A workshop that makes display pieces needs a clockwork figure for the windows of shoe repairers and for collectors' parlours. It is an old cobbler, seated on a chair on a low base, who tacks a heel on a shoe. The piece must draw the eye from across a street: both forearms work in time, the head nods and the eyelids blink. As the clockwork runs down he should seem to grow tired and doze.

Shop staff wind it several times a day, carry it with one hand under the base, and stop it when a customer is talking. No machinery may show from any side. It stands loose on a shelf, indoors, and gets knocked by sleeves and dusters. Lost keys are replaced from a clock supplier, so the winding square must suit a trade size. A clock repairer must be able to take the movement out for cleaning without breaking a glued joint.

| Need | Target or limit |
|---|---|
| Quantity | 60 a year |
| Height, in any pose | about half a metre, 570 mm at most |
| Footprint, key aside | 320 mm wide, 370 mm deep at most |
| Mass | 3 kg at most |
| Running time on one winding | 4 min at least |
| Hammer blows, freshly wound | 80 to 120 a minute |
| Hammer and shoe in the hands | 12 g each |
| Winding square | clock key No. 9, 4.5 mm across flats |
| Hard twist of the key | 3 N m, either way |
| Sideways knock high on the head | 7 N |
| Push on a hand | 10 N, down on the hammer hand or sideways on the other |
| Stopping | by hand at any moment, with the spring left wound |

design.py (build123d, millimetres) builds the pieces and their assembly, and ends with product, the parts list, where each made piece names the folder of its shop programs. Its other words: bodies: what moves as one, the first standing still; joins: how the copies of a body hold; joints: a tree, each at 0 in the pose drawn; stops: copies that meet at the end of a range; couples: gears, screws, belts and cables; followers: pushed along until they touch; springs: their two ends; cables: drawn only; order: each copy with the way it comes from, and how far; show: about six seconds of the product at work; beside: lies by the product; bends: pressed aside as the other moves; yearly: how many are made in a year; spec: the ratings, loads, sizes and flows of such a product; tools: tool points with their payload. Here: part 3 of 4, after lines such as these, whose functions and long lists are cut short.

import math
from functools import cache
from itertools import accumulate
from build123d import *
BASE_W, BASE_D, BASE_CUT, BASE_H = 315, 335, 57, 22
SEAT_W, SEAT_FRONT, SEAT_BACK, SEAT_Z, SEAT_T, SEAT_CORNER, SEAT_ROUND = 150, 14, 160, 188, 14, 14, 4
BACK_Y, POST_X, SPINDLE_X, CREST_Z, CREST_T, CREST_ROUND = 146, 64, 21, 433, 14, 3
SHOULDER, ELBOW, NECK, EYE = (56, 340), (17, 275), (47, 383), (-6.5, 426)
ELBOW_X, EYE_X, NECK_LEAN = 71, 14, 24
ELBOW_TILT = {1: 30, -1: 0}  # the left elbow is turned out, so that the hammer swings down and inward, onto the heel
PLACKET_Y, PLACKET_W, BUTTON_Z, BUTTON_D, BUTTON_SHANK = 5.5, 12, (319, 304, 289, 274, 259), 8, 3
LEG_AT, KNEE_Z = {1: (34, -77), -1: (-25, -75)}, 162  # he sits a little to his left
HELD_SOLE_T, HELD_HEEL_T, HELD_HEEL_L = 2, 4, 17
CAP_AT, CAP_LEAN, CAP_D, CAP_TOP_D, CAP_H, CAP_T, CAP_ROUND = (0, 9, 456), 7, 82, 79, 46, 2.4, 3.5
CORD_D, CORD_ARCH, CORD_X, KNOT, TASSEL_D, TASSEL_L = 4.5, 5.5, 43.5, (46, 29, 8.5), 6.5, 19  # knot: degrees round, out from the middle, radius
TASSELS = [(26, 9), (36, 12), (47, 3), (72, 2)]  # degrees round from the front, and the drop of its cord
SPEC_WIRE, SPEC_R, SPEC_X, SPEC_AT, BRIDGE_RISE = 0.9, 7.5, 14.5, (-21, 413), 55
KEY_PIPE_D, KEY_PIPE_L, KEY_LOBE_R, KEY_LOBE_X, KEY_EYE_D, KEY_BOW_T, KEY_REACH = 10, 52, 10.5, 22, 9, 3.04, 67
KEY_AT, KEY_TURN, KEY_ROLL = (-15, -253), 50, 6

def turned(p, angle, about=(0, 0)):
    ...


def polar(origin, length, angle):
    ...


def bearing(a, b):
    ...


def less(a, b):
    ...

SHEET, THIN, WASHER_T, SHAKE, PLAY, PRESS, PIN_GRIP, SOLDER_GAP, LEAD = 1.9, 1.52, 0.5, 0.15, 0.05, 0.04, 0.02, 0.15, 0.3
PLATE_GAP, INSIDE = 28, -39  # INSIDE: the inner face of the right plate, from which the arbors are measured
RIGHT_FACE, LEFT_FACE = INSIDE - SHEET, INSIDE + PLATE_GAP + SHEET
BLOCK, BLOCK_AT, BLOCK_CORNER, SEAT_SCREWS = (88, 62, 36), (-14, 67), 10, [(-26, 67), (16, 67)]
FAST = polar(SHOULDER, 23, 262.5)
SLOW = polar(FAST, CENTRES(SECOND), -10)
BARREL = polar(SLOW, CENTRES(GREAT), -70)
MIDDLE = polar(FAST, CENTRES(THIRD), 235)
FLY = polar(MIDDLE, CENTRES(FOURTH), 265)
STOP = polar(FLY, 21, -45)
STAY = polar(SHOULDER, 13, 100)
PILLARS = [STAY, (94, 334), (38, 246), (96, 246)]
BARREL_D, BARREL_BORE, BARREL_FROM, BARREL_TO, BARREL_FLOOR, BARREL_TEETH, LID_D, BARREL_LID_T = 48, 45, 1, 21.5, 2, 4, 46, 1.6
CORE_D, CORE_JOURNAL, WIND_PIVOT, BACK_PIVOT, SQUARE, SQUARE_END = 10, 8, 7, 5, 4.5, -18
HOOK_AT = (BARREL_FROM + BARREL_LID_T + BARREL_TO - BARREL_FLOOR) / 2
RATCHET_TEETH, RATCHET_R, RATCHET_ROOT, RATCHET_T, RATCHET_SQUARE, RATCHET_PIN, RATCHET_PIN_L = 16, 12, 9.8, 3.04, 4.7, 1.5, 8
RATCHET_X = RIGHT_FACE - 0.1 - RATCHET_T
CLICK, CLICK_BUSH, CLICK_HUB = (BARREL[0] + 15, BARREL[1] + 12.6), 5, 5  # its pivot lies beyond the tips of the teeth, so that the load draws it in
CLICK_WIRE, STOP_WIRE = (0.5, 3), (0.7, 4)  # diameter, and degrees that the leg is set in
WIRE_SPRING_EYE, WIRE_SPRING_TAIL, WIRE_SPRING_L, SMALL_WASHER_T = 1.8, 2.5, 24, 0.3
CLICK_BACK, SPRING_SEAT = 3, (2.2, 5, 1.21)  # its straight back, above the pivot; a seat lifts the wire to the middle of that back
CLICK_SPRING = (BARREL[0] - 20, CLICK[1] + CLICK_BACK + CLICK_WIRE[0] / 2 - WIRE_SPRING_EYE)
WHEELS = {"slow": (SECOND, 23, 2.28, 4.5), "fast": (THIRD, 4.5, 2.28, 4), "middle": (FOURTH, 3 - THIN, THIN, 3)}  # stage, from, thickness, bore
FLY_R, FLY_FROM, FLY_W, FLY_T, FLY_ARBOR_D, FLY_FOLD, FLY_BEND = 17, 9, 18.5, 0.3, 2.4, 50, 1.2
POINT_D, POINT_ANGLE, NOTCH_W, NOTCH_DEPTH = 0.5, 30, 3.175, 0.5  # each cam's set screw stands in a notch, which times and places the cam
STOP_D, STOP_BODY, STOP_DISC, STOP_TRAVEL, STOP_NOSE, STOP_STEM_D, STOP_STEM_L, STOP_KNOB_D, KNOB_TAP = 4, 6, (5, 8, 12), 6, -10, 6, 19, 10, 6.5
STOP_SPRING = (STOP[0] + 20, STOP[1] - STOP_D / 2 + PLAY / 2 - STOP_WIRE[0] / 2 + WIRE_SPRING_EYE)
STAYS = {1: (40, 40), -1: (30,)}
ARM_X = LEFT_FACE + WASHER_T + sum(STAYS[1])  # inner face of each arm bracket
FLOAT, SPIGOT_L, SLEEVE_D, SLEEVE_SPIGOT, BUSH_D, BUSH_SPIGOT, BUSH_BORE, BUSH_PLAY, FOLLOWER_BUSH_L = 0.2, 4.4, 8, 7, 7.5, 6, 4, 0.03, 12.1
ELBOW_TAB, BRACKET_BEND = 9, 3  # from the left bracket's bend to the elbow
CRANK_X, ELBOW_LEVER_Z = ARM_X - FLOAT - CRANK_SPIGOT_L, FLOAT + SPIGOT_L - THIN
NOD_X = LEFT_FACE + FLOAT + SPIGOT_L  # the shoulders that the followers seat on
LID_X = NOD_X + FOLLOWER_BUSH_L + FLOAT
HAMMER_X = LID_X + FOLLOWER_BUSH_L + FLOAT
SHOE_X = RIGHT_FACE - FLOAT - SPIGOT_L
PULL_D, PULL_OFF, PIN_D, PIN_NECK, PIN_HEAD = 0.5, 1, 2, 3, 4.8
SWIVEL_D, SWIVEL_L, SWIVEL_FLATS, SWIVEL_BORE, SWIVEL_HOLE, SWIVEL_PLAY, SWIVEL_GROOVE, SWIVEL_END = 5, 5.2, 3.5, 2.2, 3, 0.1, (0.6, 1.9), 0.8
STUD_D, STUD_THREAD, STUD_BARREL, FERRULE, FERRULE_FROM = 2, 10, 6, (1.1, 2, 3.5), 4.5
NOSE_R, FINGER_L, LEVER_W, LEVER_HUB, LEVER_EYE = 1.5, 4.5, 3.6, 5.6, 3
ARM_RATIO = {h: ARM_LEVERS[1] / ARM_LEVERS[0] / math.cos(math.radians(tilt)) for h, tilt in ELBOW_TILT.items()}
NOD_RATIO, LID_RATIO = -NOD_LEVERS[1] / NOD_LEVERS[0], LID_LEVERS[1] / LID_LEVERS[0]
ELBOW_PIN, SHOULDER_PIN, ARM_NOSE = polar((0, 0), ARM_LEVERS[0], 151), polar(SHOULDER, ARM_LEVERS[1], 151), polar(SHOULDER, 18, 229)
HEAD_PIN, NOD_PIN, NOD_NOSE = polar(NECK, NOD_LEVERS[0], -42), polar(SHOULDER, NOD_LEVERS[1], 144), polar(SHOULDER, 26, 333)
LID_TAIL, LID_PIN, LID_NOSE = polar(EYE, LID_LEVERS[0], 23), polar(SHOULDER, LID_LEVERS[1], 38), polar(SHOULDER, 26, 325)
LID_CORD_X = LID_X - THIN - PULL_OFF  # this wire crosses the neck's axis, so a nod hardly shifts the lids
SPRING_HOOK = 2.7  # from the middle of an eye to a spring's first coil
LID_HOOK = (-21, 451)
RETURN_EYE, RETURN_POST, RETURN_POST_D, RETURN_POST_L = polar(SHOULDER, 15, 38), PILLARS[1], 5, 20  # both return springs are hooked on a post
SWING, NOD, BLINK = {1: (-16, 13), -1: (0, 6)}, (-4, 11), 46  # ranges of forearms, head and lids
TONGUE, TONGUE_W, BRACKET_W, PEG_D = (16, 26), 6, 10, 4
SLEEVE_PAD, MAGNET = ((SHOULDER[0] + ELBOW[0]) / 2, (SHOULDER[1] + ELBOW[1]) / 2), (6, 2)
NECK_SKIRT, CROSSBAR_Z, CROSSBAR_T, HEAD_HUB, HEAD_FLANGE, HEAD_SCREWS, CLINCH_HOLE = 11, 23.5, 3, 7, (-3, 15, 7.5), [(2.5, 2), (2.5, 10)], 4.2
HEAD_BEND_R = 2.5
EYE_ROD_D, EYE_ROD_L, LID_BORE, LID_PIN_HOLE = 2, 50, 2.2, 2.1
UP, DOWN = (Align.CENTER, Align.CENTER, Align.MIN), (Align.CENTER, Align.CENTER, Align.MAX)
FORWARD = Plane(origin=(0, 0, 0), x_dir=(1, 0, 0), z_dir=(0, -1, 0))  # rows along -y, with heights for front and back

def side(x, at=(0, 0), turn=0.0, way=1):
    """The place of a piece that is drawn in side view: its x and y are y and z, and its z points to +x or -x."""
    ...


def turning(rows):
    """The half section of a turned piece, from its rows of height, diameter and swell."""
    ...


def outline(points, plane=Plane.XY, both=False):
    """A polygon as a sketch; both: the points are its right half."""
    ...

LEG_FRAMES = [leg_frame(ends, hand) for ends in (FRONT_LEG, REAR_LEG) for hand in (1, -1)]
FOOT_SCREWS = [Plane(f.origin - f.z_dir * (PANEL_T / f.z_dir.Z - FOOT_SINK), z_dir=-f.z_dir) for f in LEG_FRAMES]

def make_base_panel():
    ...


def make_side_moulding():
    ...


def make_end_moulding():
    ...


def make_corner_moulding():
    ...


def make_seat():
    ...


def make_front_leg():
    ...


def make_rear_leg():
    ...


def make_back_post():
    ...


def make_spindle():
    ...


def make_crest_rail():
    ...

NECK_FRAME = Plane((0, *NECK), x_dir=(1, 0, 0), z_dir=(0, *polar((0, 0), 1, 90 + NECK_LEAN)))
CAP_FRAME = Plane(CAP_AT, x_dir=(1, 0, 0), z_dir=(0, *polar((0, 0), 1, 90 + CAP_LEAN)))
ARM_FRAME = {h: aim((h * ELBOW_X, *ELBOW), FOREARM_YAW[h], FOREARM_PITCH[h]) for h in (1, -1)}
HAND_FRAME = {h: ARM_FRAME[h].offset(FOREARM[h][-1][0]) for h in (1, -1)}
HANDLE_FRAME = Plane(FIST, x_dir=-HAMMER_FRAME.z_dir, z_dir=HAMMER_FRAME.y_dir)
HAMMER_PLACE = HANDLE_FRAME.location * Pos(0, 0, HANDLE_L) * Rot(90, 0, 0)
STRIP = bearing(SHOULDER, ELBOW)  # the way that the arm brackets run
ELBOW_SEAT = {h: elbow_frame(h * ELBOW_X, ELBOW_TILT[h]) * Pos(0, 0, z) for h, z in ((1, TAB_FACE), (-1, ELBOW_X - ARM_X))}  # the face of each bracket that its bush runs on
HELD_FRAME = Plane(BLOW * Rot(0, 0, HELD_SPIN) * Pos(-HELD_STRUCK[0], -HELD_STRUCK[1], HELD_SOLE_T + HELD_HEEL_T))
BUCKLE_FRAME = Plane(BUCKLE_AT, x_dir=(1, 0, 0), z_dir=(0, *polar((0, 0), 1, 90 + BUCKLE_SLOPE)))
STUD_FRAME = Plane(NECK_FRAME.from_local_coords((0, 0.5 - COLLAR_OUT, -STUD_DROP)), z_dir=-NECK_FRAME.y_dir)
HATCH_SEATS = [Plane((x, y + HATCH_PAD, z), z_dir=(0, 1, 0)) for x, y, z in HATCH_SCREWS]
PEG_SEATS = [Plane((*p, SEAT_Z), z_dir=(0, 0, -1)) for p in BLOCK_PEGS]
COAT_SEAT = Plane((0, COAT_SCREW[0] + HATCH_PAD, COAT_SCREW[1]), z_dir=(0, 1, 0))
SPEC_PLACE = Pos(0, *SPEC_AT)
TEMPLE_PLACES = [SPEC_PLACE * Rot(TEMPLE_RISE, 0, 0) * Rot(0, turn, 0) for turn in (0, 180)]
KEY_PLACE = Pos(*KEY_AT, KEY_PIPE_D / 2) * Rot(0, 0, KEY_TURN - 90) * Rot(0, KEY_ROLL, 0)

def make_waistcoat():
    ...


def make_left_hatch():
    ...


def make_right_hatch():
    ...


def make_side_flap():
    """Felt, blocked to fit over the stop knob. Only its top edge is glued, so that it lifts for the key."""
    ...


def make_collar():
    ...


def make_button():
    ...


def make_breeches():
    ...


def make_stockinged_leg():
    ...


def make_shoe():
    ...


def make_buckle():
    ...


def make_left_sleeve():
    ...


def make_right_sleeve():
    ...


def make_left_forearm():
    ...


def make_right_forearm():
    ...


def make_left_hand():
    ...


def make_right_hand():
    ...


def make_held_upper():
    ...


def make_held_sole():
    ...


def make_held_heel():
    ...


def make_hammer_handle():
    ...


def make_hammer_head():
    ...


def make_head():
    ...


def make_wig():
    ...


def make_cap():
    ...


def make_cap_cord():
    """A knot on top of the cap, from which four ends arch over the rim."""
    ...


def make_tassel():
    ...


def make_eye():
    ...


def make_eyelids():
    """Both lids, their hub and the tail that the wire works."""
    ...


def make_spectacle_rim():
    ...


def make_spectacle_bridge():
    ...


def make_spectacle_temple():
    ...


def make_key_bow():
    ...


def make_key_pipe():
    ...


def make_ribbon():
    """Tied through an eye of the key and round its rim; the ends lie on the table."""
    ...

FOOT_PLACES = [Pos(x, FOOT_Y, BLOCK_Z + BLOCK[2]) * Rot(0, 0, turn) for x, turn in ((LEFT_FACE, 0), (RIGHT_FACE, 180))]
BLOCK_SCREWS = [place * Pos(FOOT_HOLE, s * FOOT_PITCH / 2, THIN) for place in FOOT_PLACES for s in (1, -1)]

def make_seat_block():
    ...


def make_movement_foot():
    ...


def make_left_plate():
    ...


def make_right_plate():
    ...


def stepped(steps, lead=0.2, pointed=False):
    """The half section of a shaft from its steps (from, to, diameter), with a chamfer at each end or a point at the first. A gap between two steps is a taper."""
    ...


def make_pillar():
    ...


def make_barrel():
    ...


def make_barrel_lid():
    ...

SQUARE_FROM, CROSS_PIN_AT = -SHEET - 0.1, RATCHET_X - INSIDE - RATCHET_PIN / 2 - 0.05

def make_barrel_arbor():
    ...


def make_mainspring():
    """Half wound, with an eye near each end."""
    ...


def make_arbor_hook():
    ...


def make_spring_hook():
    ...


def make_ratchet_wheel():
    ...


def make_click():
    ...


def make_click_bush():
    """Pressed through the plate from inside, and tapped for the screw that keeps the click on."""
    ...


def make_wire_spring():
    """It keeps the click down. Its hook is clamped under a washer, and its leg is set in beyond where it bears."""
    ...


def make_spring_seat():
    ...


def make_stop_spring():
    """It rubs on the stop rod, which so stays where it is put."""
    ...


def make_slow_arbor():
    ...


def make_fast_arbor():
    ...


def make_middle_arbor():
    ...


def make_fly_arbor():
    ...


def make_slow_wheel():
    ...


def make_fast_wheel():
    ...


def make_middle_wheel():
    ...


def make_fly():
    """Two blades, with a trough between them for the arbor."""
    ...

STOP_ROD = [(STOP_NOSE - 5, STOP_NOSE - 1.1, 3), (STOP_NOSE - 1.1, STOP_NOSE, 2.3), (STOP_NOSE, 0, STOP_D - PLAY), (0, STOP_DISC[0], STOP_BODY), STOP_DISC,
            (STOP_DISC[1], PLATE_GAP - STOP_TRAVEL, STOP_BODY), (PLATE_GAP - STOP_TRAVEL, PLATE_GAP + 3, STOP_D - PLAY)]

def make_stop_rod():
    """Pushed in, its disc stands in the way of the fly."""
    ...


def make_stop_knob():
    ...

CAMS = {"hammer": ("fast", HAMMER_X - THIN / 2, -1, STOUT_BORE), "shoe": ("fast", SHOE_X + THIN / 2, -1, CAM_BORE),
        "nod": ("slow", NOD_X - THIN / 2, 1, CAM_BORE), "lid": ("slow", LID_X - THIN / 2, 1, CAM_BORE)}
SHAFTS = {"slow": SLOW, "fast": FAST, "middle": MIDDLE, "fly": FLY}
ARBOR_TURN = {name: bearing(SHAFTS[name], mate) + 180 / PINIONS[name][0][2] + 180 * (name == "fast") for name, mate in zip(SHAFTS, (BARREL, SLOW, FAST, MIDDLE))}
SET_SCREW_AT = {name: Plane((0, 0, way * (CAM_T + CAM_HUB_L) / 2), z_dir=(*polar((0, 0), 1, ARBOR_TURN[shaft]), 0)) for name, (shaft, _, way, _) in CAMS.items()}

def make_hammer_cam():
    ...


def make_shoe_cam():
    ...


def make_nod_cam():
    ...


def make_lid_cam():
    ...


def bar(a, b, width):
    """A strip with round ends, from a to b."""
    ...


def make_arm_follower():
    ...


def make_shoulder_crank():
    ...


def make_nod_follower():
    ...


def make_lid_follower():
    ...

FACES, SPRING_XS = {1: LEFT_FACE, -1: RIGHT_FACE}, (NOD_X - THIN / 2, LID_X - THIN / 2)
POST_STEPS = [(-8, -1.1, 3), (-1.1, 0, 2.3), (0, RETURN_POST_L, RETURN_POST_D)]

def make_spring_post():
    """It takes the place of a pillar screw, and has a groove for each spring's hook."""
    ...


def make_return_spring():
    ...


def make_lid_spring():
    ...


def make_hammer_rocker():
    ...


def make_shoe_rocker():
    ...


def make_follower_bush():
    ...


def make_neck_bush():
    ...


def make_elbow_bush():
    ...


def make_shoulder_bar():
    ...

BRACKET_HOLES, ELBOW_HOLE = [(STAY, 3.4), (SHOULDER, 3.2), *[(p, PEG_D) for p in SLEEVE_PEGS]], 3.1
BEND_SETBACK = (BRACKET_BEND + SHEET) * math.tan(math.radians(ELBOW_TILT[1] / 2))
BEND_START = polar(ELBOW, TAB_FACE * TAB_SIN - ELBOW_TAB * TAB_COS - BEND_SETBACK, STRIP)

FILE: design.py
def bracket_outline(elbow):
    """An arm bracket in the flat, with its pivot at elbow."""
    with BuildSketch() as shape:
        add([bar(SHOULDER, elbow, BRACKET_W), bar(SHOULDER, STAY, BRACKET_W - 1.5)])
        for place, d in [*BRACKET_HOLES, (elbow, ELBOW_HOLE)]:
            with Locations(place):
                Circle(d / 2, mode=Mode.SUBTRACT)
    return shape.sketch


def make_right_bracket():
    with BuildPart() as bracket:
        extrude(bracket_outline(ELBOW), SHEET)
    return bracket.part


def make_left_bracket():
    """Its end is bent in toward the body."""
    across = Plane((*BEND_START, 0), x_dir=(0, 0, 1), z_dir=(*polar((0, 0), 1, STRIP), 0))
    tab = side(ARM_X).inverse() * ELBOW_SEAT[1] * Rot(0, 0, STRIP)
    with BuildPart() as bracket:
        extrude(bracket_outline(ELBOW), SHEET)
        split(bisect_by=across, keep=Keep.BOTTOM)
        with BuildSketch(across) as section:
            Rectangle(SHEET, BRACKET_W, align=(Align.MIN, Align.CENTER))
        revolve(section.sketch, Axis((*BEND_START, -BRACKET_BEND), -across.y_dir), ELBOW_TILT[1])
        with BuildSketch(Plane(tab)):
            Rectangle(ELBOW_TAB - BEND_SETBACK, BRACKET_W, align=(Align.MAX, Align.CENTER))
            Circle(BRACKET_W / 2)
            Circle(ELBOW_HOLE / 2, mode=Mode.SUBTRACT)
        extrude(amount=-SHEET)
    return bracket.part


def make_elbow_lever():
    with BuildPart() as part:
        with BuildSketch():
            Circle(5)
            add([bar((0, 0), (TONGUE_W / 2 - TONGUE[1], 0), TONGUE_W), bar((0, 0), ELBOW_PIN, 2 * LEVER_EYE - 0.4)])
            Circle(BUSH_SPIGOT / 2, mode=Mode.SUBTRACT)
            with Locations(ELBOW_PIN):
                Circle(PIN_D / 2, mode=Mode.SUBTRACT)
        extrude(amount=THIN)
    return part.part


HEAD_TAIL, HEAD_BEND_Y = turned(less(HEAD_PIN, NECK), -NECK_LEAN), CROSSBAR_Z - THIN - HEAD_BEND_R


def head_lever_outline():
    """The flat part, below the bend."""
    with BuildSketch() as shape:
        Circle(HEAD_HUB)
        add([outline([(-HEAD_HUB, 0), (HEAD_HUB, 0), (HEAD_FLANGE[1], HEAD_BEND_Y - 7), (HEAD_FLANGE[1], HEAD_BEND_Y), (HEAD_FLANGE[0], HEAD_BEND_Y), (HEAD_FLANGE[0], HEAD_BEND_Y - 7)]), bar((0, 0), HEAD_TAIL, 2 * LEVER_EYE)])
        Circle(BUSH_SPIGOT / 2, mode=Mode.SUBTRACT)
        with Locations(HEAD_TAIL):
            Circle(PIN_D / 2, mode=Mode.SUBTRACT)
    return shape.sketch


def make_head_lever():
    reach = HEAD_FLANGE[2] - NOD_X + THIN
    with BuildPart() as part:
        extrude(head_lever_outline(), THIN)
        with BuildSketch(Plane.YZ.offset(HEAD_FLANGE[0])) as section:
            Polygon((HEAD_BEND_Y - 1, 0), (CROSSBAR_Z, 0), (CROSSBAR_Z, reach), (CROSSBAR_Z - THIN, reach), (CROSSBAR_Z - THIN, THIN), (HEAD_BEND_Y - 1, THIN), align=None)
            fillet(section.vertices().sort_by_distance((CROSSBAR_Z - THIN, THIN))[0], HEAD_BEND_R)
            fillet(section.vertices().sort_by_distance((CROSSBAR_Z, 0))[0], HEAD_BEND_R + THIN)
        extrude(amount=HEAD_FLANGE[1] - HEAD_FLANGE[0])
        with Locations(*[Plane((y, CROSSBAR_Z, x - NOD_X + THIN), z_dir=(0, 1, 0)) for x, y in HEAD_SCREWS]):
            Hole(CLINCH_HOLE / 2, 2)
    return part.part


CORD_PIN = [(-THIN, 0, PIN_D + PRESS), (0, 1.6, PIN_NECK), (2.2, 2.8, PIN_HEAD)]  # the cone under its head lets the wire leave at a slant


def make_cord_pin():
    with BuildPart() as pin:
        revolve(stepped(CORD_PIN, LEAD), Axis.Z)
    return pin.part


CLIP_Z = -THIN - SWIVEL_PLAY - SWIVEL_GROOVE[0]
SWIVEL = [(CLIP_Z - SWIVEL_END, CLIP_Z, SWIVEL_HOLE - PLAY), (CLIP_Z, CLIP_Z + SWIVEL_GROOVE[0], SWIVEL_GROOVE[1]), (CLIP_Z + SWIVEL_GROOVE[0], 0, SWIVEL_HOLE - PLAY), (0, SWIVEL_L, SWIVEL_D)]
STUD_AT = Plane((0, 0, SWIVEL_L / 2), x_dir=(0, 1, 0), z_dir=(1, 0, 0))


def make_swivel():
    """It turns in a lever's eye, and has two flats for the nuts of the wire's stud."""
    with BuildPart() as swivel:
        revolve(stepped(SWIVEL, LEAD), Axis.Z)
        Box(SWIVEL_FLATS, 2 * SWIVEL_D, 3 * SWIVEL_L, mode=Mode.INTERSECT)
        with Locations(STUD_AT):
            Hole(SWIVEL_BORE / 2, SWIVEL_D)
    return swivel.part


def make_eye_rod():
    with BuildPart() as rod:
        Cylinder(EYE_ROD_D / 2, EYE_ROD_L)
    return rod.part


# ---------------------------------------------------------------- standard parts
def pan_screw(d, length, head, height, point=False):
    with BuildPart() as screw:
        tip = [(-length, 0.4), (0.8 * d - length, d)] if point else [(-length, 0.76 * d), (0.12 * d - length, d)]
        revolve(turning([*tip, (0, d), (0, head), (0.45 * height, head), (height, 0.6 * head, 0.2)]), Axis.Z)
        with Locations(Pos(0, 0, height), Pos(0, 0, height) * Rot(0, 0, 90)):
            Box(0.5 * head, 0.12 * head, 0.55 * height, align=DOWN, mode=Mode.SUBTRACT)
    return screw.part


def wood_screw(d, length):
    with BuildPart() as screw:
        revolve(turning([(-length, 0.2), (1.2 * d - length, d), (-d / 2, d), (0, 2 * d)]), Axis.Z)
        with Locations(Pos(), Rot(0, 0, 90)):
            Box(d, 0.22 * d, 0.35 * d, align=DOWN, mode=Mode.SUBTRACT)
    return screw.part


def hex_socket(z, across, depth):
    with BuildPart() as socket:
        with BuildSketch(Plane.XY.offset(z)):
            RegularPolygon(across / 2, 6, major_radius=False)
        extrude(amount=-depth)
    return socket.part


def make_set_screw():
    with BuildPart() as screw:
        revolve(turning([(-4, 2.3), (-3.64, 3), (0, 3)]), Axis.Z)
        add(hex_socket(0, 1.5, 1.5), mode=Mode.SUBTRACT)
    return screw.part


def shoulder_screw(length):
    with BuildPart() as screw:
        revolve(stepped([(-7, -1.5, 3), (-1.5, 0, 2.2), (0, length - 1, 4), (length - 1, length, 3.76), (length, length + 3, 7)], 0.3), Axis.Z)
        add(hex_socket(length + 3, 2, 1.5), mode=Mode.SUBTRACT)
    return screw.part


def standoff(length):
    with BuildPart() as part:
        Cylinder(0.59 * 5.5, length, align=UP)
        chamfer(part.edges().filter_by(GeomType.CIRCLE), 0.44)
        with BuildSketch():
            RegularPolygon(5.5 / 2, 6, major_radius=False, rotation=30)
        extrude(amount=length, mode=Mode.INTERSECT)
        revolve(turning([(-6, 2.4), (-5.7, 3), (-0.75, 3), (-0.75, 2.35), (0, 2.35)]), Axis.Z)
        with Locations((0, 0, length)):
            Hole(1.5, 6)
    return part.part


def make_lock_nut():
    with BuildPart() as nut:
        add(hex_socket(2.4, 5.5, 2.4))
        revolve(turning([(2.4, 5.2), (3.6, 5.2), (4, 4.4)]), Axis.Z)
        Hole(1.5)
    return nut.part


def make_small_nut():
    with BuildPart() as nut:
        revolve(turning([(0, 3.9), (0.25, 4.7), (1.35, 4.7), (1.6, 3.9)]), Axis.Z)
        add(hex_socket(1.6, 4, 1.6), mode=Mode.INTERSECT)
        Hole(STUD_D / 2)
    return nut.part


def make_swivel_clip():
    with BuildPart() as clip:
        add(plain_washer(SWIVEL_GROOVE[1], 4.5, 0.5))
        extrude(outline([(0, 0), (0.78, 0), (0.78, 1), (1.1, 3), (0, 3)], both=True), 0.5, mode=Mode.SUBTRACT)
    return clip.part


def make_wire_stud():
    with BuildPart() as stud:
        revolve(stepped([(-STUD_THREAD / 2, STUD_THREAD / 2 + STUD_BARREL, STUD_D)]), Axis.Z)
        with Locations((0, 0, STUD_THREAD / 2 + STUD_BARREL)):
            Hole(PULL_D / 2 + 0.05, STUD_BARREL - 1)
    return stud.part


def make_clinch_nut():
    with BuildPart() as nut:
        Cylinder(3.15, 1.5, align=UP)
        Cylinder(CLINCH_HOLE / 2, 0.9, align=DOWN)
        Hole(1.5)
    return nut.part


def plain_washer(bore, outer, thickness):
    with BuildPart() as washer:
        Cylinder(outer / 2, thickness, align=UP)
        Hole(bore / 2)
    return washer.part


def make_spring_pin():
    with BuildPart() as pin:
        Cylinder(RATCHET_PIN / 2, RATCHET_PIN_L)
        chamfer(pin.edges().filter_by(GeomType.CIRCLE), 0.35, 0.15)
        Hole(RATCHET_PIN / 2 - 0.3)
        with Locations((0, -RATCHET_PIN / 2)):
            Box(0.18, RATCHET_PIN, RATCHET_PIN_L, mode=Mode.SUBTRACT)
    return pin.part


def dowel(d, length):
    with BuildPart() as pin:
        revolve(stepped([(0, length, d)]), Axis.Z)
    return pin.part


# ---------------------------------------------------------------- assembly
def wheel_place(name, mate):
    return side(INSIDE + WHEELS[name][1], SHAFTS[name], bearing(SHAFTS[name], mate))


def arbor_place(name):
    return side(INSIDE, SHAFTS[name], ARBOR_TURN[name])


def radial(place, r, z):
    return place * Pos(0, r, z) * Rot(-90, 0, 0)


def spring_place(x, eye, post):
    return radial(side(x, eye, bearing(eye, post) - 90), SPRING_HOOK, 0)


BARREL_PLACE = side(INSIDE, BARREL)
HANDS, CLICK_WIRE_X = (1, -1), RIGHT_FACE - SPRING_SEAT[2]
WIRE_SCREWS = [(CLICK_SPRING, CLICK_WIRE_X - CLICK_WIRE[0]), (STOP_SPRING, RIGHT_FACE - STOP_WIRE[0])]
CAM_PLACES = {name: side(x, SHAFTS[shaft]) for name, (shaft, x, _, _) in CAMS.items()}
# The four wires, of hammer, shoe, head and lids: the pin that each is looped round, and its swivel, which looks toward that pin
PIN_PLACES = [*[ELBOW_SEAT[h] * Pos(*ELBOW_PIN, ELBOW_LEVER_Z) * Rot(180, 0, 0) for h in HANDS], side(NOD_X, HEAD_PIN), side(LID_CORD_X - PULL_OFF, LID_TAIL)]
WIRE_ENDS = [(place * Pos(0, 0, PULL_OFF)).position for place in PIN_PLACES]
SWIVEL_PLACES = [side(x, at, bearing(at, (end.Y, end.Z)), way) for end, (x, at, way) in zip(WIRE_ENDS, [
    *[(h * (CRANK_X + THIN), SHOULDER_PIN, h) for h in HANDS], (NOD_X, NOD_PIN, 1), (LID_X, LID_PIN, 1)])]
STUD_PLACES = [place * STUD_AT.location for place in SWIVEL_PLACES]
WIRE_STARTS = [(place * Pos(0, 0, STUD_THREAD / 2 + STUD_BARREL)).position for place in STUD_PLACES]
WIRE_RUNS = [Plane(end, z_dir=start - end) for start, end in zip(WIRE_STARTS, WIRE_ENDS)]

if __name__ == "__main__":
    base_panel, side_moulding, end_moulding, corner_moulding = make_base_panel(), make_side_moulding(), make_end_moulding(), make_corner_moulding()
    front_leg, rear_leg, back_post, spindle = make_front_leg(), make_rear_leg(), make_back_post(), make_spindle()

    leg, shoe, buckle, button, eye, tassel = make_stockinged_leg(), make_shoe(), make_buckle(), make_button(), make_eye(), make_tassel()
    rim, temple, foot, pillar, magnet = make_spectacle_rim(), make_spectacle_temple(), make_movement_foot(), make_pillar(), dowel(*MAGNET)
    follower, crank, follower_bush, swivel = make_arm_follower(), make_shoulder_crank(), make_follower_bush(), make_swivel()
    stud, stud_nut, clip, ferrule = make_wire_stud(), make_small_nut(), make_swivel_clip(), plain_washer(*FERRULE)
    elbow_lever, elbow_bush, cord_pin, return_spring = make_elbow_lever(), make_elbow_bush(), make_cord_pin(), make_return_spring()
    long_screw, short_screw, hatch_screw, block_screw = pan_screw(3, 8, 5.6, 2.4), pan_screw(3, 6, 5.6, 2.4), pan_screw(2.2, 9.5, 4.2, 1.8, True), pan_screw(2.9, 16, 5.6, 2.4, True)
    leg_screw, seat_screw, set_screw = wood_screw(2.5, 20), wood_screw(3.5, 35), make_set_screw()
    washer, small_washer, nut, clinch_nut = plain_washer(3.2, 7, WASHER_T), plain_washer(2.2, 5, SMALL_WASHER_T), make_lock_nut(), make_clinch_nut()
    elbow_screw, long_stay = shoulder_screw(6), standoff(STAYS[1][0])
    assembly = Compound(children=[
        Pos() * base_panel,  # Base panel-1
        *[Rot(0, 0, a) * Pos(0, -BASE_W / 2) * side_moulding for a in (90, 270)],  # Side moulding
        *[Rot(0, 0, a) * Pos(0, -BASE_D / 2) * end_moulding for a in (0, 180)],  # End moulding
        *[Pos(x * (BASE_W - BASE_CUT) / 2, y * (BASE_D - BASE_CUT) / 2) * Rot(0, 0, bearing((0, 0), (x, y)) + 90) * corner_moulding for x in HANDS for y in HANDS],  # Corner moulding
        Pos() * make_seat(),  # Seat-1
        *[f.location * front_leg for f in LEG_FRAMES[:2]],  # Front chair leg
        *[f.location * rear_leg for f in LEG_FRAMES[2:]],  # Rear chair leg
        *[f.location * leg_screw for f in FOOT_SCREWS],  # Chair screw
        *[Pos(h * POST_X, BACK_Y, SEAT_Z) * back_post for h in HANDS],  # Back post
        *[Pos(h * SPINDLE_X, BACK_Y, SEAT_Z) * spindle for h in HANDS],  # Back spindle
        Pos(0, BACK_Y, CREST_Z) * Rot(90, 0, 0) * make_crest_rail(),  # Crest rail-1
        Pos() * make_breeches(),  # Breeches-1
        Pos() * make_seat_block(),  # Seat block-1
        *[p.location * leg_screw for p in PEG_SEATS],  # Block screw
        *[Pos(*p, SEAT_Z - SEAT_T) * Rot(180, 0, 0) * seat_screw for p in SEAT_SCREWS],  # Seat screw
        *[Pos(*LEG_AT[h]) * leg for h in HANDS],  # Stockinged leg
        *[Pos(*LEG_AT[h], BASE_H) * shoe for h in HANDS],  # Shoe
        *[Pos(*LEG_AT[h], BASE_H) * BUCKLE_FRAME.location * buckle for h in HANDS],  # Shoe buckle
        Pos() * make_waistcoat(),  # Waistcoat-1
        COAT_SEAT.location * hatch_screw,  # Waistcoat screw-1
        Pos() * make_left_hatch(),  # Left hatch-1
        Pos() * make_right_hatch(),  # Right hatch-1
        Pos() * make_side_flap(),  # Side flap-1
        *[p.location * hatch_screw for p in HATCH_SEATS],  # Hatch screw
        Pos() * make_collar(),  # Collar-1
        *[p * button for p in [FORWARD.offset(-PLACKET_Y).location * Pos(0, z) for z in BUTTON_Z] + [STUD_FRAME.location]],  # Button
        Pos() * make_left_sleeve(),  # Left sleeve-1
        Pos() * make_right_sleeve(),  # Right sleeve-1
        *[side(h * (ARM_X + SHEET), SLEEVE_PAD, 0, h) * magnet for h in HANDS],  # Sleeve magnet
        ARM_FRAME[1].location * make_left_forearm(),  # Left forearm-1
        ARM_FRAME[-1].location * make_right_forearm(),  # Right forearm-1
        HAND_FRAME[1].location * make_left_hand(),  # Left hand-1
        HAND_FRAME[-1].location * make_right_hand(),  # Right hand-1
        HANDLE_FRAME.location * make_hammer_handle(),  # Hammer handle-1
        HAMMER_PLACE * make_hammer_head(),  # Hammer head-1
        HELD_FRAME.location * make_held_upper(),  # Held shoe upper-1
        HELD_FRAME.location * Pos(0, 0, -HELD_SOLE_T) * make_held_sole(),  # Held shoe sole-1
        HELD_FRAME.location * Pos(0, 0, -HELD_SOLE_T - HELD_HEEL_T) * make_held_heel(),  # Held shoe heel-1
        Pos() * make_head(),  # Head-1
        Pos() * make_wig(),  # Wig-1
        CAP_FRAME.location * make_cap(),  # Cap-1
        CAP_FRAME.location * make_cap_cord(),  # Cap cord-1
        *[CAP_FRAME.location * Rot(0, 0, turn - 90) * Pos(CORD_X, 0, CAP_H + 0.5 - drop) * tassel for turn, drop in TASSELS],  # Tassel
        *[side(h * EYE_X, EYE) * eye for h in HANDS],  # Glass eye
        side(0, EYE) * make_eye_rod(),  # Eye rod-1
        side(0, EYE) * make_eyelids(),  # Eyelids-1
        *[SPEC_PLACE * Rot(90, 0, 0) * Pos(h * SPEC_X, 0) * Rot(0, 0, 90 - 90 * h + 10) * rim for h in HANDS],  # Spectacle rim
        SPEC_PLACE * Rot(180 - BRIDGE_RISE, 0, 0) * make_spectacle_bridge(),  # Spectacle bridge-1
        *[p * temple for p in TEMPLE_PLACES],  # Spectacle temple
        KEY_PLACE * make_key_bow(),  # Key bow-1
        KEY_PLACE * Pos(0, KEY_REACH - KEY_PIPE_L) * Rot(-90, 0, 0) * make_key_pipe(),  # Key pipe-1
        Pos() * make_ribbon(),  # Ribbon-1
        side(LEFT_FACE - SHEET) * make_left_plate(),  # Left plate-1
        side(RIGHT_FACE) * make_right_plate(),  # Right plate-1
        *[side(INSIDE, p) * pillar for p in PILLARS],  # Pillar
        *[p * foot for p in FOOT_PLACES],  # Movement foot
        *[p * block_screw for p in BLOCK_SCREWS],  # Foot screw
        *[p * washer for p in [side(FACES[h], at, 0, h) for h in HANDS for at in PILLARS[:2]] + [side(RATCHET_X - 0.15, CLICK, 0, -1)]],  # Washer
        *[side(FACES[h] + h * THIN, at, 0, h) * long_screw for h in HANDS for at in PILLARS[2:]],  # Pillar screw
        side(RIGHT_FACE - WASHER_T, PILLARS[1], 0, -1) * long_screw,  # Pillar screw-5
        BARREL_PLACE * make_barrel(),  # Barrel-1
        BARREL_PLACE * Pos(0, 0, BARREL_FROM) * make_barrel_lid(),  # Barrel lid-1
        BARREL_PLACE * make_barrel_arbor(),  # Barrel arbor-1
        BARREL_PLACE * Pos(0, 0, HOOK_AT) * make_mainspring(),  # Mainspring-1
        radial(BARREL_PLACE, CORE_D / 2, HOOK_AT) * make_arbor_hook(),  # Arbor hook-1
        radial(BARREL_PLACE, BARREL_BORE / 2, HOOK_AT) * Rot(180, 0, 0) * make_spring_hook(),  # Spring hook-1
        side(RATCHET_X, BARREL) * make_ratchet_wheel(),  # Ratchet wheel-1
        radial(BARREL_PLACE, 0, CROSS_PIN_AT) * make_spring_pin(),  # Ratchet pin-1
        side(RATCHET_X, CLICK) * make_click(),  # Click-1
        side(RIGHT_FACE, CLICK, 0, -1) * make_click_bush(),  # Click bush-1
        side(RATCHET_X - 0.15 - WASHER_T, CLICK, 0, -1) * short_screw,  # Click screw-1
        side(RIGHT_FACE, CLICK_SPRING, 0, -1) * make_spring_seat(),  # Spring seat-1
        side(CLICK_WIRE_X - CLICK_WIRE[0] / 2, CLICK_SPRING, 0, -1) * make_wire_spring(),  # Wire spring-1
        side(RIGHT_FACE - STOP_WIRE[0] / 2, STOP_SPRING, 180, -1) * make_stop_spring(),  # Stop spring-1
        *[side(x, at, 0, -1) * small_washer for at, x in WIRE_SCREWS],  # Small washer
        side(WIRE_SCREWS[0][1] - SMALL_WASHER_T, CLICK_SPRING, 0, -1) * pan_screw(2, 4, 4, 1.6),  # Click spring screw-1
        side(WIRE_SCREWS[1][1] - SMALL_WASHER_T, STOP_SPRING, 0, -1) * pan_screw(2, 3, 4, 1.6),  # Spring screw-1
        arbor_place("slow") * make_slow_arbor(),  # Slow arbor-1
        wheel_place("slow", FAST) * make_slow_wheel(),  # Slow wheel-1
        arbor_place("fast") * make_fast_arbor(),  # Fast arbor-1
        wheel_place("fast", MIDDLE) * make_fast_wheel(),  # Fast wheel-1
        arbor_place("middle") * make_middle_arbor(),  # Middle arbor-1
        wheel_place("middle", FLY) * make_middle_wheel(),  # Middle wheel-1
        arbor_place("fly") * make_fly_arbor(),  # Fly arbor-1
        side(INSIDE + FLY_FROM, FLY, 40) * make_fly(),  # Fly-1
        side(INSIDE, STOP) * make_stop_rod(),  # Stop rod-1
        side(INSIDE + STOP_NOSE, STOP, 0, -1) * make_stop_knob(),  # Stop knob-1
        CAM_PLACES["hammer"] * make_hammer_cam(),  # Hammer cam-1
        CAM_PLACES["shoe"] * make_shoe_cam(),  # Shoe cam-1
        CAM_PLACES["nod"] * make_nod_cam(),  # Nod cam-1
        CAM_PLACES["lid"] * make_lid_cam(),  # Lid cam-1
        *[CAM_PLACES[name] * SET_SCREW_AT[name].offset((bore - PLAY) / 2 - NOTCH_DEPTH + 4).location * set_screw for name, (*_, bore) in CAMS.items()],  # Cam set screw
        side(0, SHOULDER) * make_shoulder_bar(),  # Shoulder bar-1
        *[side(LEFT_FACE + WASHER_T + x, STAY) * long_stay for x in (0, STAYS[1][0])],  # Left stay
        side(RIGHT_FACE - WASHER_T, STAY, 0, -1) * standoff(STAYS[-1][0]),  # Right stay-1
        side(ARM_X) * make_left_bracket(),  # Left arm bracket-1
        side(-ARM_X - SHEET) * make_right_bracket(),  # Right arm bracket-1
        *[side(h * (ARM_X + SHEET), at, 0, h) * short_screw for h in HANDS for at in (SHOULDER, STAY)],  # Bracket screw
        side(HAMMER_X, SHOULDER) * make_hammer_rocker(),  # Hammer rocker-1
        side(SHOE_X, SHOULDER, 0, -1) * make_shoe_rocker(),  # Shoe rocker-1
        *[side(x, SHOULDER) * follower for x in (HAMMER_X - THIN, SHOE_X)],  # Arm follower
        *[side(x, SHOULDER) * crank for x in (CRANK_X, -CRANK_X - THIN)],  # Shoulder crank
        *[side(x, SHOULDER) * follower_bush for x in (NOD_X, LID_X)],  # Follower bush
        side(NOD_X - THIN, SHOULDER) * make_nod_follower(),  # Nod follower-1
        side(LID_X - THIN, SHOULDER) * make_lid_follower(),  # Lid follower-1
        side(LEFT_FACE + WASHER_T, RETURN_POST) * make_spring_post(),  # Spring post-1
        *[spring_place(x, RETURN_EYE, RETURN_POST) * return_spring for x in SPRING_XS],  # Return spring
        *[seat * Pos(0, 0, ELBOW_LEVER_Z) * elbow_lever for seat in ELBOW_SEAT.values()],  # Elbow lever
        *[seat * Pos(0, 0, FLOAT + SPIGOT_L) * elbow_bush for seat in ELBOW_SEAT.values()],  # Elbow bush
        *[seat * elbow_screw for seat in ELBOW_SEAT.values()],  # Elbow screw
        side(LEFT_FACE, NECK) * shoulder_screw(10),  # Neck screw-1
        *[p * Rot(180, 0, 0) * Pos(0, 0, SHEET) * nut for p in [*ELBOW_SEAT.values(), side(LEFT_FACE, NECK)]],  # Pivot nut
        side(NOD_X, NECK) * make_neck_bush(),  # Neck bush-1
        side(NOD_X - THIN, NECK, NECK_LEAN) * make_head_lever(),  # Head lever-1
        *[NECK_FRAME.offset(CROSSBAR_Z - THIN).location * Pos(*p) * Rot(180, 0, 0) * clinch_nut for p in HEAD_SCREWS],  # Head nut
        *[NECK_FRAME.offset(CROSSBAR_Z + CROSSBAR_T).location * Pos(*p) * short_screw for p in HEAD_SCREWS],  # Head screw
        *[p * cord_pin for p in PIN_PLACES],  # Cord pin
        *[run.offset(FERRULE_FROM).location * ferrule for run in WIRE_RUNS],  # Ferrule
        *[p * swivel for p in SWIVEL_PLACES],  # Swivel
        *[p * Pos(0, 0, CLIP_Z + 0.05) * clip for p in SWIVEL_PLACES],  # Swivel clip
        *[p * stud for p in STUD_PLACES],  # Wire stud
        *[p * Rot(turn, 0, 0) * Pos(0, 0, SWIVEL_FLATS / 2) * stud_nut for turn in (0, 180) for p in STUD_PLACES],  # Stud nut
        spring_place(LID_CORD_X, LID_TAIL, LID_HOOK) * make_lid_spring(),  # Lid spring-1
    ])


# ---------------------------------------------------------------- product
def made(material, finish, *names, **more):
    return {name: {"folder": name.lower().replace(" ", "_"), "material": material, "finish": finish, **more} for name in names}


def bought(what, *names, **more):
    return {name: {"bought": what, **more} for name in names}


def copies(name, *numbers):
    return [f"{name}-{n}" for n in numbers]


def thread(male, start, end, d=3, pitch=0.5):
    return {"male": male, "d": d, "pitch": pitch, "from": list(start), "to": list(end)}


def joined(how, *chains):
    """Each chain is a copy and the copies that are joined to it."""
    return [[other, first, how] for first, *others in chains for other in others]


def hinge(name, on, moves, at, x, span=None, **more):
    return {"name": name, "type": "hinge", "on": on, "moves": moves, "at": [x, *at], "axis": [1, 0, 0], **({"range": list(span)} if span else {}), **more}


def pull_wire(k, from_body, to_body):
    run = WIRE_RUNS[k]
    return {"d": PULL_D, "finish": "steel", "through": [[from_body, list(WIRE_STARTS[k]), list(-run.z_dir)], [to_body, list(run.offset(PIN_NECK / 2).origin), list(-run.z_dir)]]}


def pull_spring(copy, x, from_body, a, to_body, b, length):
    ends = [[x, *polar(a, s, bearing(a, b))] for s in (SPRING_HOOK, SPRING_HOOK + length)]
    return {"copy": copy, "from": [from_body, ends[0]], "to": [to_body, ends[1]]}


def adjuster(n):
    return [*[f"{name}-{n}" for name in ("Swivel", "Swivel clip", "Wire stud", "Stud nut")], f"Stud nut-{n + 4}"]


def hook_up(n, *way_out):
    """A wire's swivel goes into its lever and gets its clip."""
    place = Plane(SWIVEL_PLACES[n - 1])
    return put(f"@adjuster {n}", path=[list(place.z_dir * 8), *way_out]), put(f"Swivel clip-{n}", -place.y_dir, 6)


def put(names, way=None, travel=0, **more):
    return {"put": [names] if isinstance(names, str) else names, **({"from": list(way), "travel": travel} if way else {}), **more}


def group(name, *steps):
    return {"group": name, "steps": list(steps)}


LEFT, RIGHT, FRONT, BEHIND, ABOVE, BELOW = (1, 0, 0), (-1, 0, 0), (0, -1, 0), (0, 1, 0), (0, 0, 1), (0, 0, -1)
UP_NECK, UP_CAP = tuple(NECK_FRAME.z_dir), tuple(CAP_FRAME.z_dir)
ELBOW_PLANES = [Plane(seat) for seat in ELBOW_SEAT.values()]
SHIRT, FLESH, CHAIR = "#f8f4e0 paint", "#f2d0b8 paint", "#9a5a1c paint"
PIECES = {
    **made("plywood", "#c88a22 paint", "Base panel"),
    **made("oak", "#44464a paint", "Side moulding", "End moulding", "Corner moulding"),
    **made("beech", CHAIR, "Seat", "Front chair leg", "Rear chair leg", "Back post", "Back spindle", "Crest rail"),
    **made("beech", "beech", "Hammer handle"),
    **made("pine", "pine", "Seat block"),
    **made("pine", "#484a48 paint", "Shoe"),
    **made("ASA", "#16191a paint", "Breeches", "Button"),
    **made("ASA", "#c8b088 paint", "Stockinged leg"),
    **made("ASA", "#6a4020 paint", "Waistcoat"),
    **made("ASA", "#e8b098 paint", "Left hatch", "Right hatch"),
    **made("ASA", SHIRT, "Collar", "Left sleeve", "Right sleeve", "Left forearm", "Right forearm"),
    **made("ASA", FLESH, "Left hand", "Right hand", "Head", "Eyelids"),
    **made("ASA", "#5a4e42 paint", "Held shoe upper"),
    **made("leather", "#6a5c4c paint", "Held shoe sole", "Held shoe heel"),
    **made("felt", "#d8a858 paint", "Cap"),
    **made("felt", "#6a4020 paint", "Side flap", flexible=True),
    **made("cast iron", "cast iron", "Hammer head"),
    **made("nickel silver", "nickel silver", "Shoe buckle", "Spectacle rim", "Spectacle bridge", "Spectacle temple"),
    **made("mild steel S235", "blackened steel", "Key bow", "Key pipe"),
    **made("brass C260", "brass", "Left plate", "Right plate", "Slow wheel", "Fast wheel", "Middle wheel", "Eye rod", "Spring seat"),
    **made("brass C360", "brass", "Pillar", "Barrel", "Barrel lid", "Click bush", "Stop rod", "Stop knob", "Hammer cam", "Shoe cam", "Nod cam", "Lid cam",
           "Hammer rocker", "Shoe rocker", "Follower bush", "Elbow bush", "Neck bush", "Cord pin", "Spring post", "Swivel"),
    **made("steel C45", "steel", "Barrel arbor", "Arbor hook", "Spring hook", "Slow arbor", "Fast arbor", "Middle arbor", "Fly arbor", "Ratchet wheel", "Click", "Shoulder bar",
           "Left arm bracket"),
    **made("steel DC01", "steel", "Movement foot"),
    **made("structural steel S355", "steel", "Head lever"),
    **made("spring steel", "steel", "Right arm bracket", "Arm follower", "Shoulder crank", "Nod follower", "Lid follower", "Elbow lever", "Fly"),
    **made("spring steel", "steel", "Wire spring", "Stop spring", flexible=True),
    **made("spring steel", "steel", "Return spring", "Lid spring"),
    **bought("clock mainspring 16 x 0.45 x 1600, hole ends", "Mainspring", material="spring steel", finish="blackened steel", grams=90, flexible=True),
    **bought("doll's glass eye, 12 mm, brown, drilled across", "Glass eye", material="glass", finish="#402010 paint", grams=2.2),
    **bought("doll's wig, white mohair, size 9", "Wig", material="felt", finish="#f0e6b8 paint", grams=6),
    **bought("tassel cord, 4.5 mm, red, knotted, four ends", "Cap cord", material="fabric", finish="#801818 paint", grams=1.5),
    **bought("tassel, 19 mm, dark green", "Tassel", material="fabric", finish="#1c3428 paint", grams=0.2),
    **bought("satin ribbon, 7 mm, red", "Ribbon", material="fabric", finish="#d82018 paint", grams=0.3),
    **bought("WOOD 2.5x20", "Chair screw", "Block screw"), **bought("WOOD 3.5x35", "Seat screw"),
    **bought("TAPPING 2.2x9.5", "Hatch screw", "Waistcoat screw"), **bought("TAPPING 2.9x16", "Foot screw"),
    **bought("ISO7045 M3x8", "Pillar screw"), **bought("ISO7045 M3x6", "Click screw", "Bracket screw", "Head screw"), **bought("ISO7045 M2x3", "Spring screw"),
    **bought("ISO7045 M2x4", "Click spring screw"), **bought("ISO4032 M2", "Stud nut"), **bought("DIN6799 1.9", "Swivel clip"),
    **bought("threaded terminal M2 x 10, swaged on 0.5 mm stainless wire rope 7 x 7", "Wire stud", material="stainless steel 304", finish="steel", grams=0.35,
             threads=[thread(True, (0, 0, -STUD_THREAD / 2), (0, 0, STUD_THREAD / 2), STUD_D, 0.4)]),
    **bought("crimp ferrule for 0.5 mm wire rope, copper", "Ferrule", material="copper", finish="copper", grams=0.07),
    **bought("ISO4026 M3x4", "Cam set screw"), **bought("ISO7089 M3", "Washer"), **bought("ISO7089 M2", "Small washer"),
    **bought("ISO10511 M3", "Pivot nut"), **bought("CLINCH M3", "Head nut"), **bought("MAGNET 6x2", "Sleeve magnet"),
    **bought("slotted spring pin ISO 8752 1.5 x 8, heavy duty, 1.58 kN", "Ratchet pin", material="spring steel", finish="oiled spring steel", grams=0.07, flexible=True),
    **{name: {"bought": f"shoulder screw 4 x {length}, M3, 12.9", "material": "alloy steel 12.9", "finish": "blackened steel", "grams": grams,
              "threads": [thread(True, (0, 0, -1.5), (0, 0, -7))]} for name, length, grams in (("Elbow screw", 6, 1.8), ("Neck screw", 10, 2.1))},
    **{name: {"bought": f"male-female hexagon standoff M3 x {length} + 6, 5.5 across flats, brass", "material": "brass", "finish": "brass", "grams": grams,
              "threads": [thread(True, (0, 0, -0.75), (0, 0, -6)), thread(False, (0, 0, length), (0, 0, length - 6))]}
       for name, length, grams in (("Left stay", STAYS[1][0], 8.9), ("Right stay", STAYS[-1][0], 6.7))},
}
PIECES["Stop rod"]["threads"] = [thread(True, (0, 0, STOP_ROD[0][0]), (0, 0, STOP_ROD[0][1]))]
PIECES["Spring post"]["threads"] = [thread(True, (0, 0, POST_STEPS[0][0]), (0, 0, POST_STEPS[0][1]))]
PIECES["Stop knob"]["threads"] = [thread(False, (0, 0, 0), (0, 0, KNOB_TAP))]

MOULDINGS = [*copies("Side moulding", 1, 2), *copies("End moulding", 1, 2), *copies("Corner moulding", 1, 2, 3, 4)]
CHAIR_LEGS = [*copies("Front chair leg", 1, 2), *copies("Rear chair leg", 1, 2)]
UPRIGHTS = [*copies("Back post", 1, 2), *copies("Back spindle", 1, 2)]
TASSEL_COPIES, BUTTONS = copies("Tassel", 1, 2, 3, 4), copies("Button", 1, 2, 3, 4, 5)
SPECTACLES = ["Spectacle bridge-1", *copies("Spectacle rim", 1, 2), *copies("Spectacle temple", 1, 2)]

BODIES = {
    "frame": ["Base panel-1"],
    "winding arbor": ["Barrel arbor-1", "Ratchet wheel-1", "Ratchet pin-1", "Arbor hook-1"],
    "click": ["Click-1"],
    "barrel": ["Barrel-1", "Barrel lid-1", "Spring hook-1", "Mainspring-1"],
    "slow shaft": ["Slow arbor-1", "Slow wheel-1", "Nod cam-1", "Lid cam-1", *copies("Cam set screw", 3, 4)],
    "fast shaft": ["Fast arbor-1", "Fast wheel-1", "Hammer cam-1", "Shoe cam-1", *copies("Cam set screw", 1, 2)],
    "middle shaft": ["Middle arbor-1", "Middle wheel-1"],
    "fly": ["Fly arbor-1", "Fly-1"],
    "stop": ["Stop rod-1", "Stop knob-1"],
    "hammer rocker": ["Hammer rocker-1", "Arm follower-1", "Shoulder crank-1", *adjuster(1)],
    "hammer forearm": ["Elbow lever-1", "Elbow bush-1", "Cord pin-1", "Ferrule-1", "Left forearm-1", "Left hand-1", "Hammer handle-1", "Hammer head-1"],
    "shoe rocker": ["Shoe rocker-1", "Arm follower-2", "Shoulder crank-2", *adjuster(2)],
    "shoe forearm": ["Elbow lever-2", "Elbow bush-2", "Cord pin-2", "Ferrule-2", "Right forearm-1", "Right hand-1", "Held shoe upper-1", "Held shoe sole-1", "Held shoe heel-1"],
    "nod follower": ["Nod follower-1", "Follower bush-1", *adjuster(3)],
    "head": ["Head lever-1", "Neck bush-1", "Cord pin-3", "Ferrule-3", "Head-1", *copies("Head screw", 1, 2), *copies("Head nut", 1, 2), "Eye rod-1", *copies("Glass eye", 1, 2), "Wig-1", "Cap-1",
             "Cap cord-1", *TASSEL_COPIES, *SPECTACLES],
    "lid follower": ["Lid follower-1", "Follower bush-2", *adjuster(4)],
    "eyelids": ["Eyelids-1", "Cord pin-4", "Ferrule-4"],
}

JOINS = [
    *joined("glue", ["Base panel-1", *MOULDINGS], ["Seat-1", *CHAIR_LEGS, *UPRIGHTS], ["Crest rail-1", *UPRIGHTS],
            ["Breeches-1", *copies("Stockinged leg", 1, 2)], ["Waistcoat-1", "Collar-1", "Side flap-1", *BUTTONS], ["Collar-1", "Button-6"],
            *[[f"Shoe-{n}", f"Stockinged leg-{n}", f"Shoe buckle-{n}"] for n in (1, 2)], ["Left sleeve-1", "Sleeve magnet-1"], ["Right sleeve-1", "Sleeve magnet-2"],
            ["Left forearm-1", "Elbow lever-1", "Left hand-1"], ["Hammer handle-1", "Left hand-1", "Hammer head-1"], ["Right forearm-1", "Elbow lever-2", "Right hand-1"],
            ["Held shoe upper-1", "Right hand-1", "Held shoe sole-1"], ["Held shoe sole-1", "Held shoe heel-1"], ["Eye rod-1", *copies("Glass eye", 1, 2)],
            ["Head-1", "Eye rod-1", "Wig-1", *copies("Spectacle temple", 1, 2)], ["Eyelids-1", "Cord pin-4"]),
    *joined("magnet", ["Left arm bracket-1", "Sleeve magnet-1"], ["Right arm bracket-1", "Sleeve magnet-2"]),
    *joined("sew", ["Cap cord-1", "Cap-1", *TASSEL_COPIES]),
    *joined("linked", ["Key bow-1", "Ribbon-1"]),  # the loop is knotted
    *joined("braze", ["Key bow-1", "Key pipe-1"]),
    # Soft solder, which leaves hardened steel hard
    *joined("solder", *[[f"Spectacle rim-{n}", "Spectacle bridge-1", f"Spectacle temple-{n}"] for n in (1, 2)], ["Fly arbor-1", "Fly-1"],
            ["Hammer rocker-1", "Arm follower-1", "Shoulder crank-1"], ["Shoe rocker-1", "Arm follower-2", "Shoulder crank-2"], ["Follower bush-1", "Nod follower-1"],
            ["Follower bush-2", "Lid follower-1"], ["Elbow bush-1", "Elbow lever-1"], ["Elbow bush-2", "Elbow lever-2"], ["Neck bush-1", "Head lever-1"]),
    # The hook in the barrel's wall is also peened over outside
    *joined("press", ["Barrel-1", "Barrel lid-1", "Spring hook-1"], ["Barrel arbor-1", "Arbor hook-1", "Ratchet pin-1"], ["Right plate-1", "Click bush-1"],
            ["Head lever-1", *copies("Head nut", 1, 2)], ["Head-1", "Cap-1"], *[[f"{name} arbor-1", f"{name} wheel-1"] for name in ("Slow", "Fast", "Middle")],
            ["Elbow lever-1", "Cord pin-1"], ["Elbow lever-2", "Cord pin-2"], ["Head lever-1", "Cord pin-3"]),
]

JOINTS = [
    hinge("wind", "frame", "winding arbor", BARREL, INSIDE, holds_by=["Click-1", "Ratchet wheel-1"]),
    hinge("click", "frame", "click", CLICK, RATCHET_X + RATCHET_T / 2, (-10, 0)),
    hinge("barrel", "frame", "barrel", BARREL, INSIDE + HOOK_AT),
    *[hinge(name, "frame", name, at, INSIDE + PLATE_GAP / 2) for name, at in (("slow shaft", SLOW), ("fast shaft", FAST), ("middle shaft", MIDDLE), ("fly", FLY))],
    {"name": "stop", "type": "slide", "on": "frame", "moves": "stop", "at": [INSIDE, *STOP], "axis": [1, 0, 0], "range": [0, STOP_TRAVEL], "holds_by": ["Stop spring-1", "Stop rod-1"]},
    # From here on the ranges are those that the cams give; a hand can move arms, head and lids further while a wire goes slack
    hinge("hammer rocker", "frame", "hammer rocker", SHOULDER, (HAMMER_X + CRANK_X) / 2, [a / ARM_RATIO[1] for a in SWING[1]]),
    hinge("shoe rocker", "frame", "shoe rocker", SHOULDER, (SHOE_X - CRANK_X) / 2, [a / ARM_RATIO[-1] for a in SWING[-1]]),
    *[{"name": f"{name} elbow", "type": "hinge", "on": "frame", "moves": f"{name} forearm", "at": list(seat.offset(ELBOW_LEVER_Z).origin), "axis": list(seat.z_dir), "range": list(SWING[h])}
      for name, seat, h in zip(("hammer", "shoe"), ELBOW_PLANES, HANDS)],
    hinge("nod follower", "frame", "nod follower", SHOULDER, NOD_X, sorted(a / NOD_RATIO for a in NOD)),
    hinge("neck", "frame", "head", NECK, NOD_X, NOD),
    hinge("lid follower", "frame", "lid follower", SHOULDER, LID_X, (0, BLINK / LID_RATIO)),
    hinge("eyelids", "head", "eyelids", EYE, 0, (0, BLINK)),
]

# Each set screw gets a drop of thread lock. The stud of the hammer's wire is set last of the arms, with the hammer on the heel and a 0.3 feeler under its follower
# To open the figure again: sleeves, clips and brackets off; cap and head off; hatches and waistcoat off. No glued joint is broken
ORDER = [
    group("barrel", put("Barrel-1"), put("Spring hook-1", BELOW, 4), group("arbor", put("Barrel arbor-1"), put("Arbor hook-1", ABOVE, 12)), put("@arbor", RIGHT, 35),
          put("Mainspring-1", in_place="wound"), put("Barrel lid-1", RIGHT, 25)),
    group("slow", put("Slow arbor-1"), put("Slow wheel-1", LEFT, 35)),
    group("fast", put("Fast arbor-1"), put("Fast wheel-1", RIGHT, 25)),
    group("middle", put("Middle arbor-1"), put("Middle wheel-1", RIGHT, 8)),
    group("fly", put("Fly arbor-1"), put("Fly-1", (0, *polar((0, 0), 1, -50)), 5)),
    *[group(f"{name.lower()} rocker", put(f"{name} rocker-1"), put(f"Arm follower-{n}", inward, 8), put(f"Shoulder crank-{n}", outward, 8))
      for n, name, inward, outward in ((1, "Hammer", RIGHT, LEFT), (2, "Shoe", LEFT, RIGHT))],
    *[group(f"elbow {n}", put(f"Elbow bush-{n}"), put(f"Elbow lever-{n}", -seat.z_dir, 8), put(f"Cord pin-{n}", -seat.z_dir, 5), put(f"Ferrule-{n}", -seat.z_dir, 5))
      for n, seat in enumerate(ELBOW_PLANES, 1)],
    *[group(f"adjuster {n}", put(f"Wire stud-{n}"), put(f"Stud nut-{n}", tail, 10), put(f"Swivel-{n}", tail, 10), put(f"Stud nut-{n + 4}", tail, 5))
      for n, tail in enumerate([-Plane(place).z_dir for place in STUD_PLACES], 1)],
    group("nod follower", put("Follower bush-1"), put("Nod follower-1", RIGHT, 8)),
    group("lid follower", put("Follower bush-2"), put("Lid follower-1", RIGHT, 8)),
    group("nutted lever", put("Head lever-1"), put(copies("Head nut", 1, 2), -NECK_FRAME.z_dir, 3)),
    group("head lever", put("Neck bush-1"), put("@nutted lever", RIGHT, 25), put("Cord pin-3", LEFT, 5), put("Ferrule-3", LEFT, 5)),
    group("right plate", put("Right plate-1"), put("Click bush-1", LEFT, 8)),
    group("movement", put("Left plate-1"), put(copies("Pillar", 1, 2, 3, 4), RIGHT, 5), put("Movement foot-1", LEFT, 5), put(copies("Washer", 1, 2), LEFT, 5),
          put([*copies("Pillar screw", 1, 2), "Spring post-1", "Left stay-1"], LEFT, 10), put("@slow", RIGHT, 60), put("@barrel", RIGHT, 40), put("@fast", RIGHT, 65), put("@fly", RIGHT, 35),
          put("Stop rod-1", RIGHT, 35), put("@middle", RIGHT, 35), put("@right plate", RIGHT, 25), put("Movement foot-2", RIGHT, 5), put(copies("Washer", 3, 4), RIGHT, 5),
          put([*copies("Pillar screw", 3, 4, 5), "Right stay-1"], RIGHT, 10), put("Seat block-1", BELOW, 5), put(copies("Foot screw", 1, 2, 3, 4), ABOVE, 16),
          put("Ratchet wheel-1", RIGHT, 20), put("Ratchet pin-1", ABOVE, 10), put("Click-1", RIGHT, 6), put("Washer-5", RIGHT, 5), put("Click screw-1", RIGHT, 8),
          put("Spring seat-1", RIGHT, 5), put(["Wire spring-1", "Stop spring-1"], RIGHT, 20), put(copies("Small washer", 1, 2), RIGHT, 5), put(["Click spring screw-1", "Spring screw-1"], RIGHT, 5),
          *[step for name, n, way in (("nod", 3, LEFT), ("lid", 4, LEFT), ("hammer", 1, LEFT), ("shoe", 2, RIGHT))
            for step in (put(f"{name.title()} cam-1", way, 30), put(f"Cam set screw-{n}", Plane(CAM_PLACES[name] * SET_SCREW_AT[name].location).z_dir, 6))],
          put("Shoulder bar-1", LEFT, 120), put("@nod follower", LEFT, 90), put("@lid follower", LEFT, 80), put("@hammer rocker", LEFT, 65), put("@shoe rocker", RIGHT, 35),
          put(copies("Return spring", 1, 2), (0, 0.5, 0.87), 10), put("Left stay-2", LEFT, 8), put("@head lever", ABOVE, 30), put("Neck screw-1", LEFT, 20), put("Pivot nut-3", RIGHT, 8), *hook_up(3)),
    group("chair", put("Seat-1"), *[put(name, -f.z_dir, 12) for name, f in zip(CHAIR_LEGS, LEG_FRAMES)], put(UPRIGHTS, ABOVE, 12), put("Crest rail-1", ABOVE, 12)),
    *[group(f"leg {n}", put(f"Shoe-{n}"), put(f"Shoe buckle-{n}", BUCKLE_FRAME.z_dir, 3), put(f"Stockinged leg-{n}", ABOVE, 25)) for n in (1, 2)],
    group("hammer arm", put("Left hand-1"), put("Hammer handle-1", HANDLE_FRAME.z_dir, 35), put("Hammer head-1", HANDLE_FRAME.z_dir, 10), put("Left forearm-1", -ARM_FRAME[1].z_dir, 12)),
    group("held shoe", put("Held shoe upper-1"), put("Held shoe sole-1", -HELD_FRAME.z_dir, 3), put("Held shoe heel-1", -HELD_FRAME.z_dir, 3)),
    group("shoe arm", put("Right hand-1"), put("@held shoe", -HELD_FRAME.z_dir, 25), put("Right forearm-1", -ARM_FRAME[-1].z_dir, 12)),
    *[group(f"{hand} arm", put(f"{hand.title()} arm bracket-1"), put(f"@elbow {n}", seat.z_dir, 8), put(f"Elbow screw-{n}", seat.z_dir, 15), put(f"Pivot nut-{n}", -seat.z_dir, 8),
            put(f"@{work} arm", -seat.x_dir, 50)) for n, hand, work, seat in zip((1, 2), ("left", "right"), ("hammer", "shoe"), ELBOW_PLANES)],
    group("left sleeve", put("Left sleeve-1"), put("Sleeve magnet-1", RIGHT, 35)),
    group("right sleeve", put("Right sleeve-1"), put("Sleeve magnet-2", LEFT, 35)),

    group("eyes", put("Eyelids-1"), put("Cord pin-4", LEFT, 3), put("Ferrule-4", LEFT, 3), put(copies("Glass eye", 1, 2), (0, 0.7, -0.7), 15), put("Eye rod-1", LEFT, 50)),
    group("spectacles", put("Spectacle bridge-1"), put(["Spectacle rim-1"], LEFT, 3), put(["Spectacle rim-2"], RIGHT, 3), put("Spectacle temple-1", LEFT, 3), put("Spectacle temple-2", RIGHT, 3)),
    group("cap", put("Cap-1"), put("Cap cord-1", UP_CAP, 25), put(TASSEL_COPIES, -CAP_FRAME.z_dir, 3)),
    group("key", put("Key bow-1"), put("Key pipe-1", (*polar((0, 0), 1, KEY_TURN), 0), 12), put("Ribbon-1", in_place="tied")),
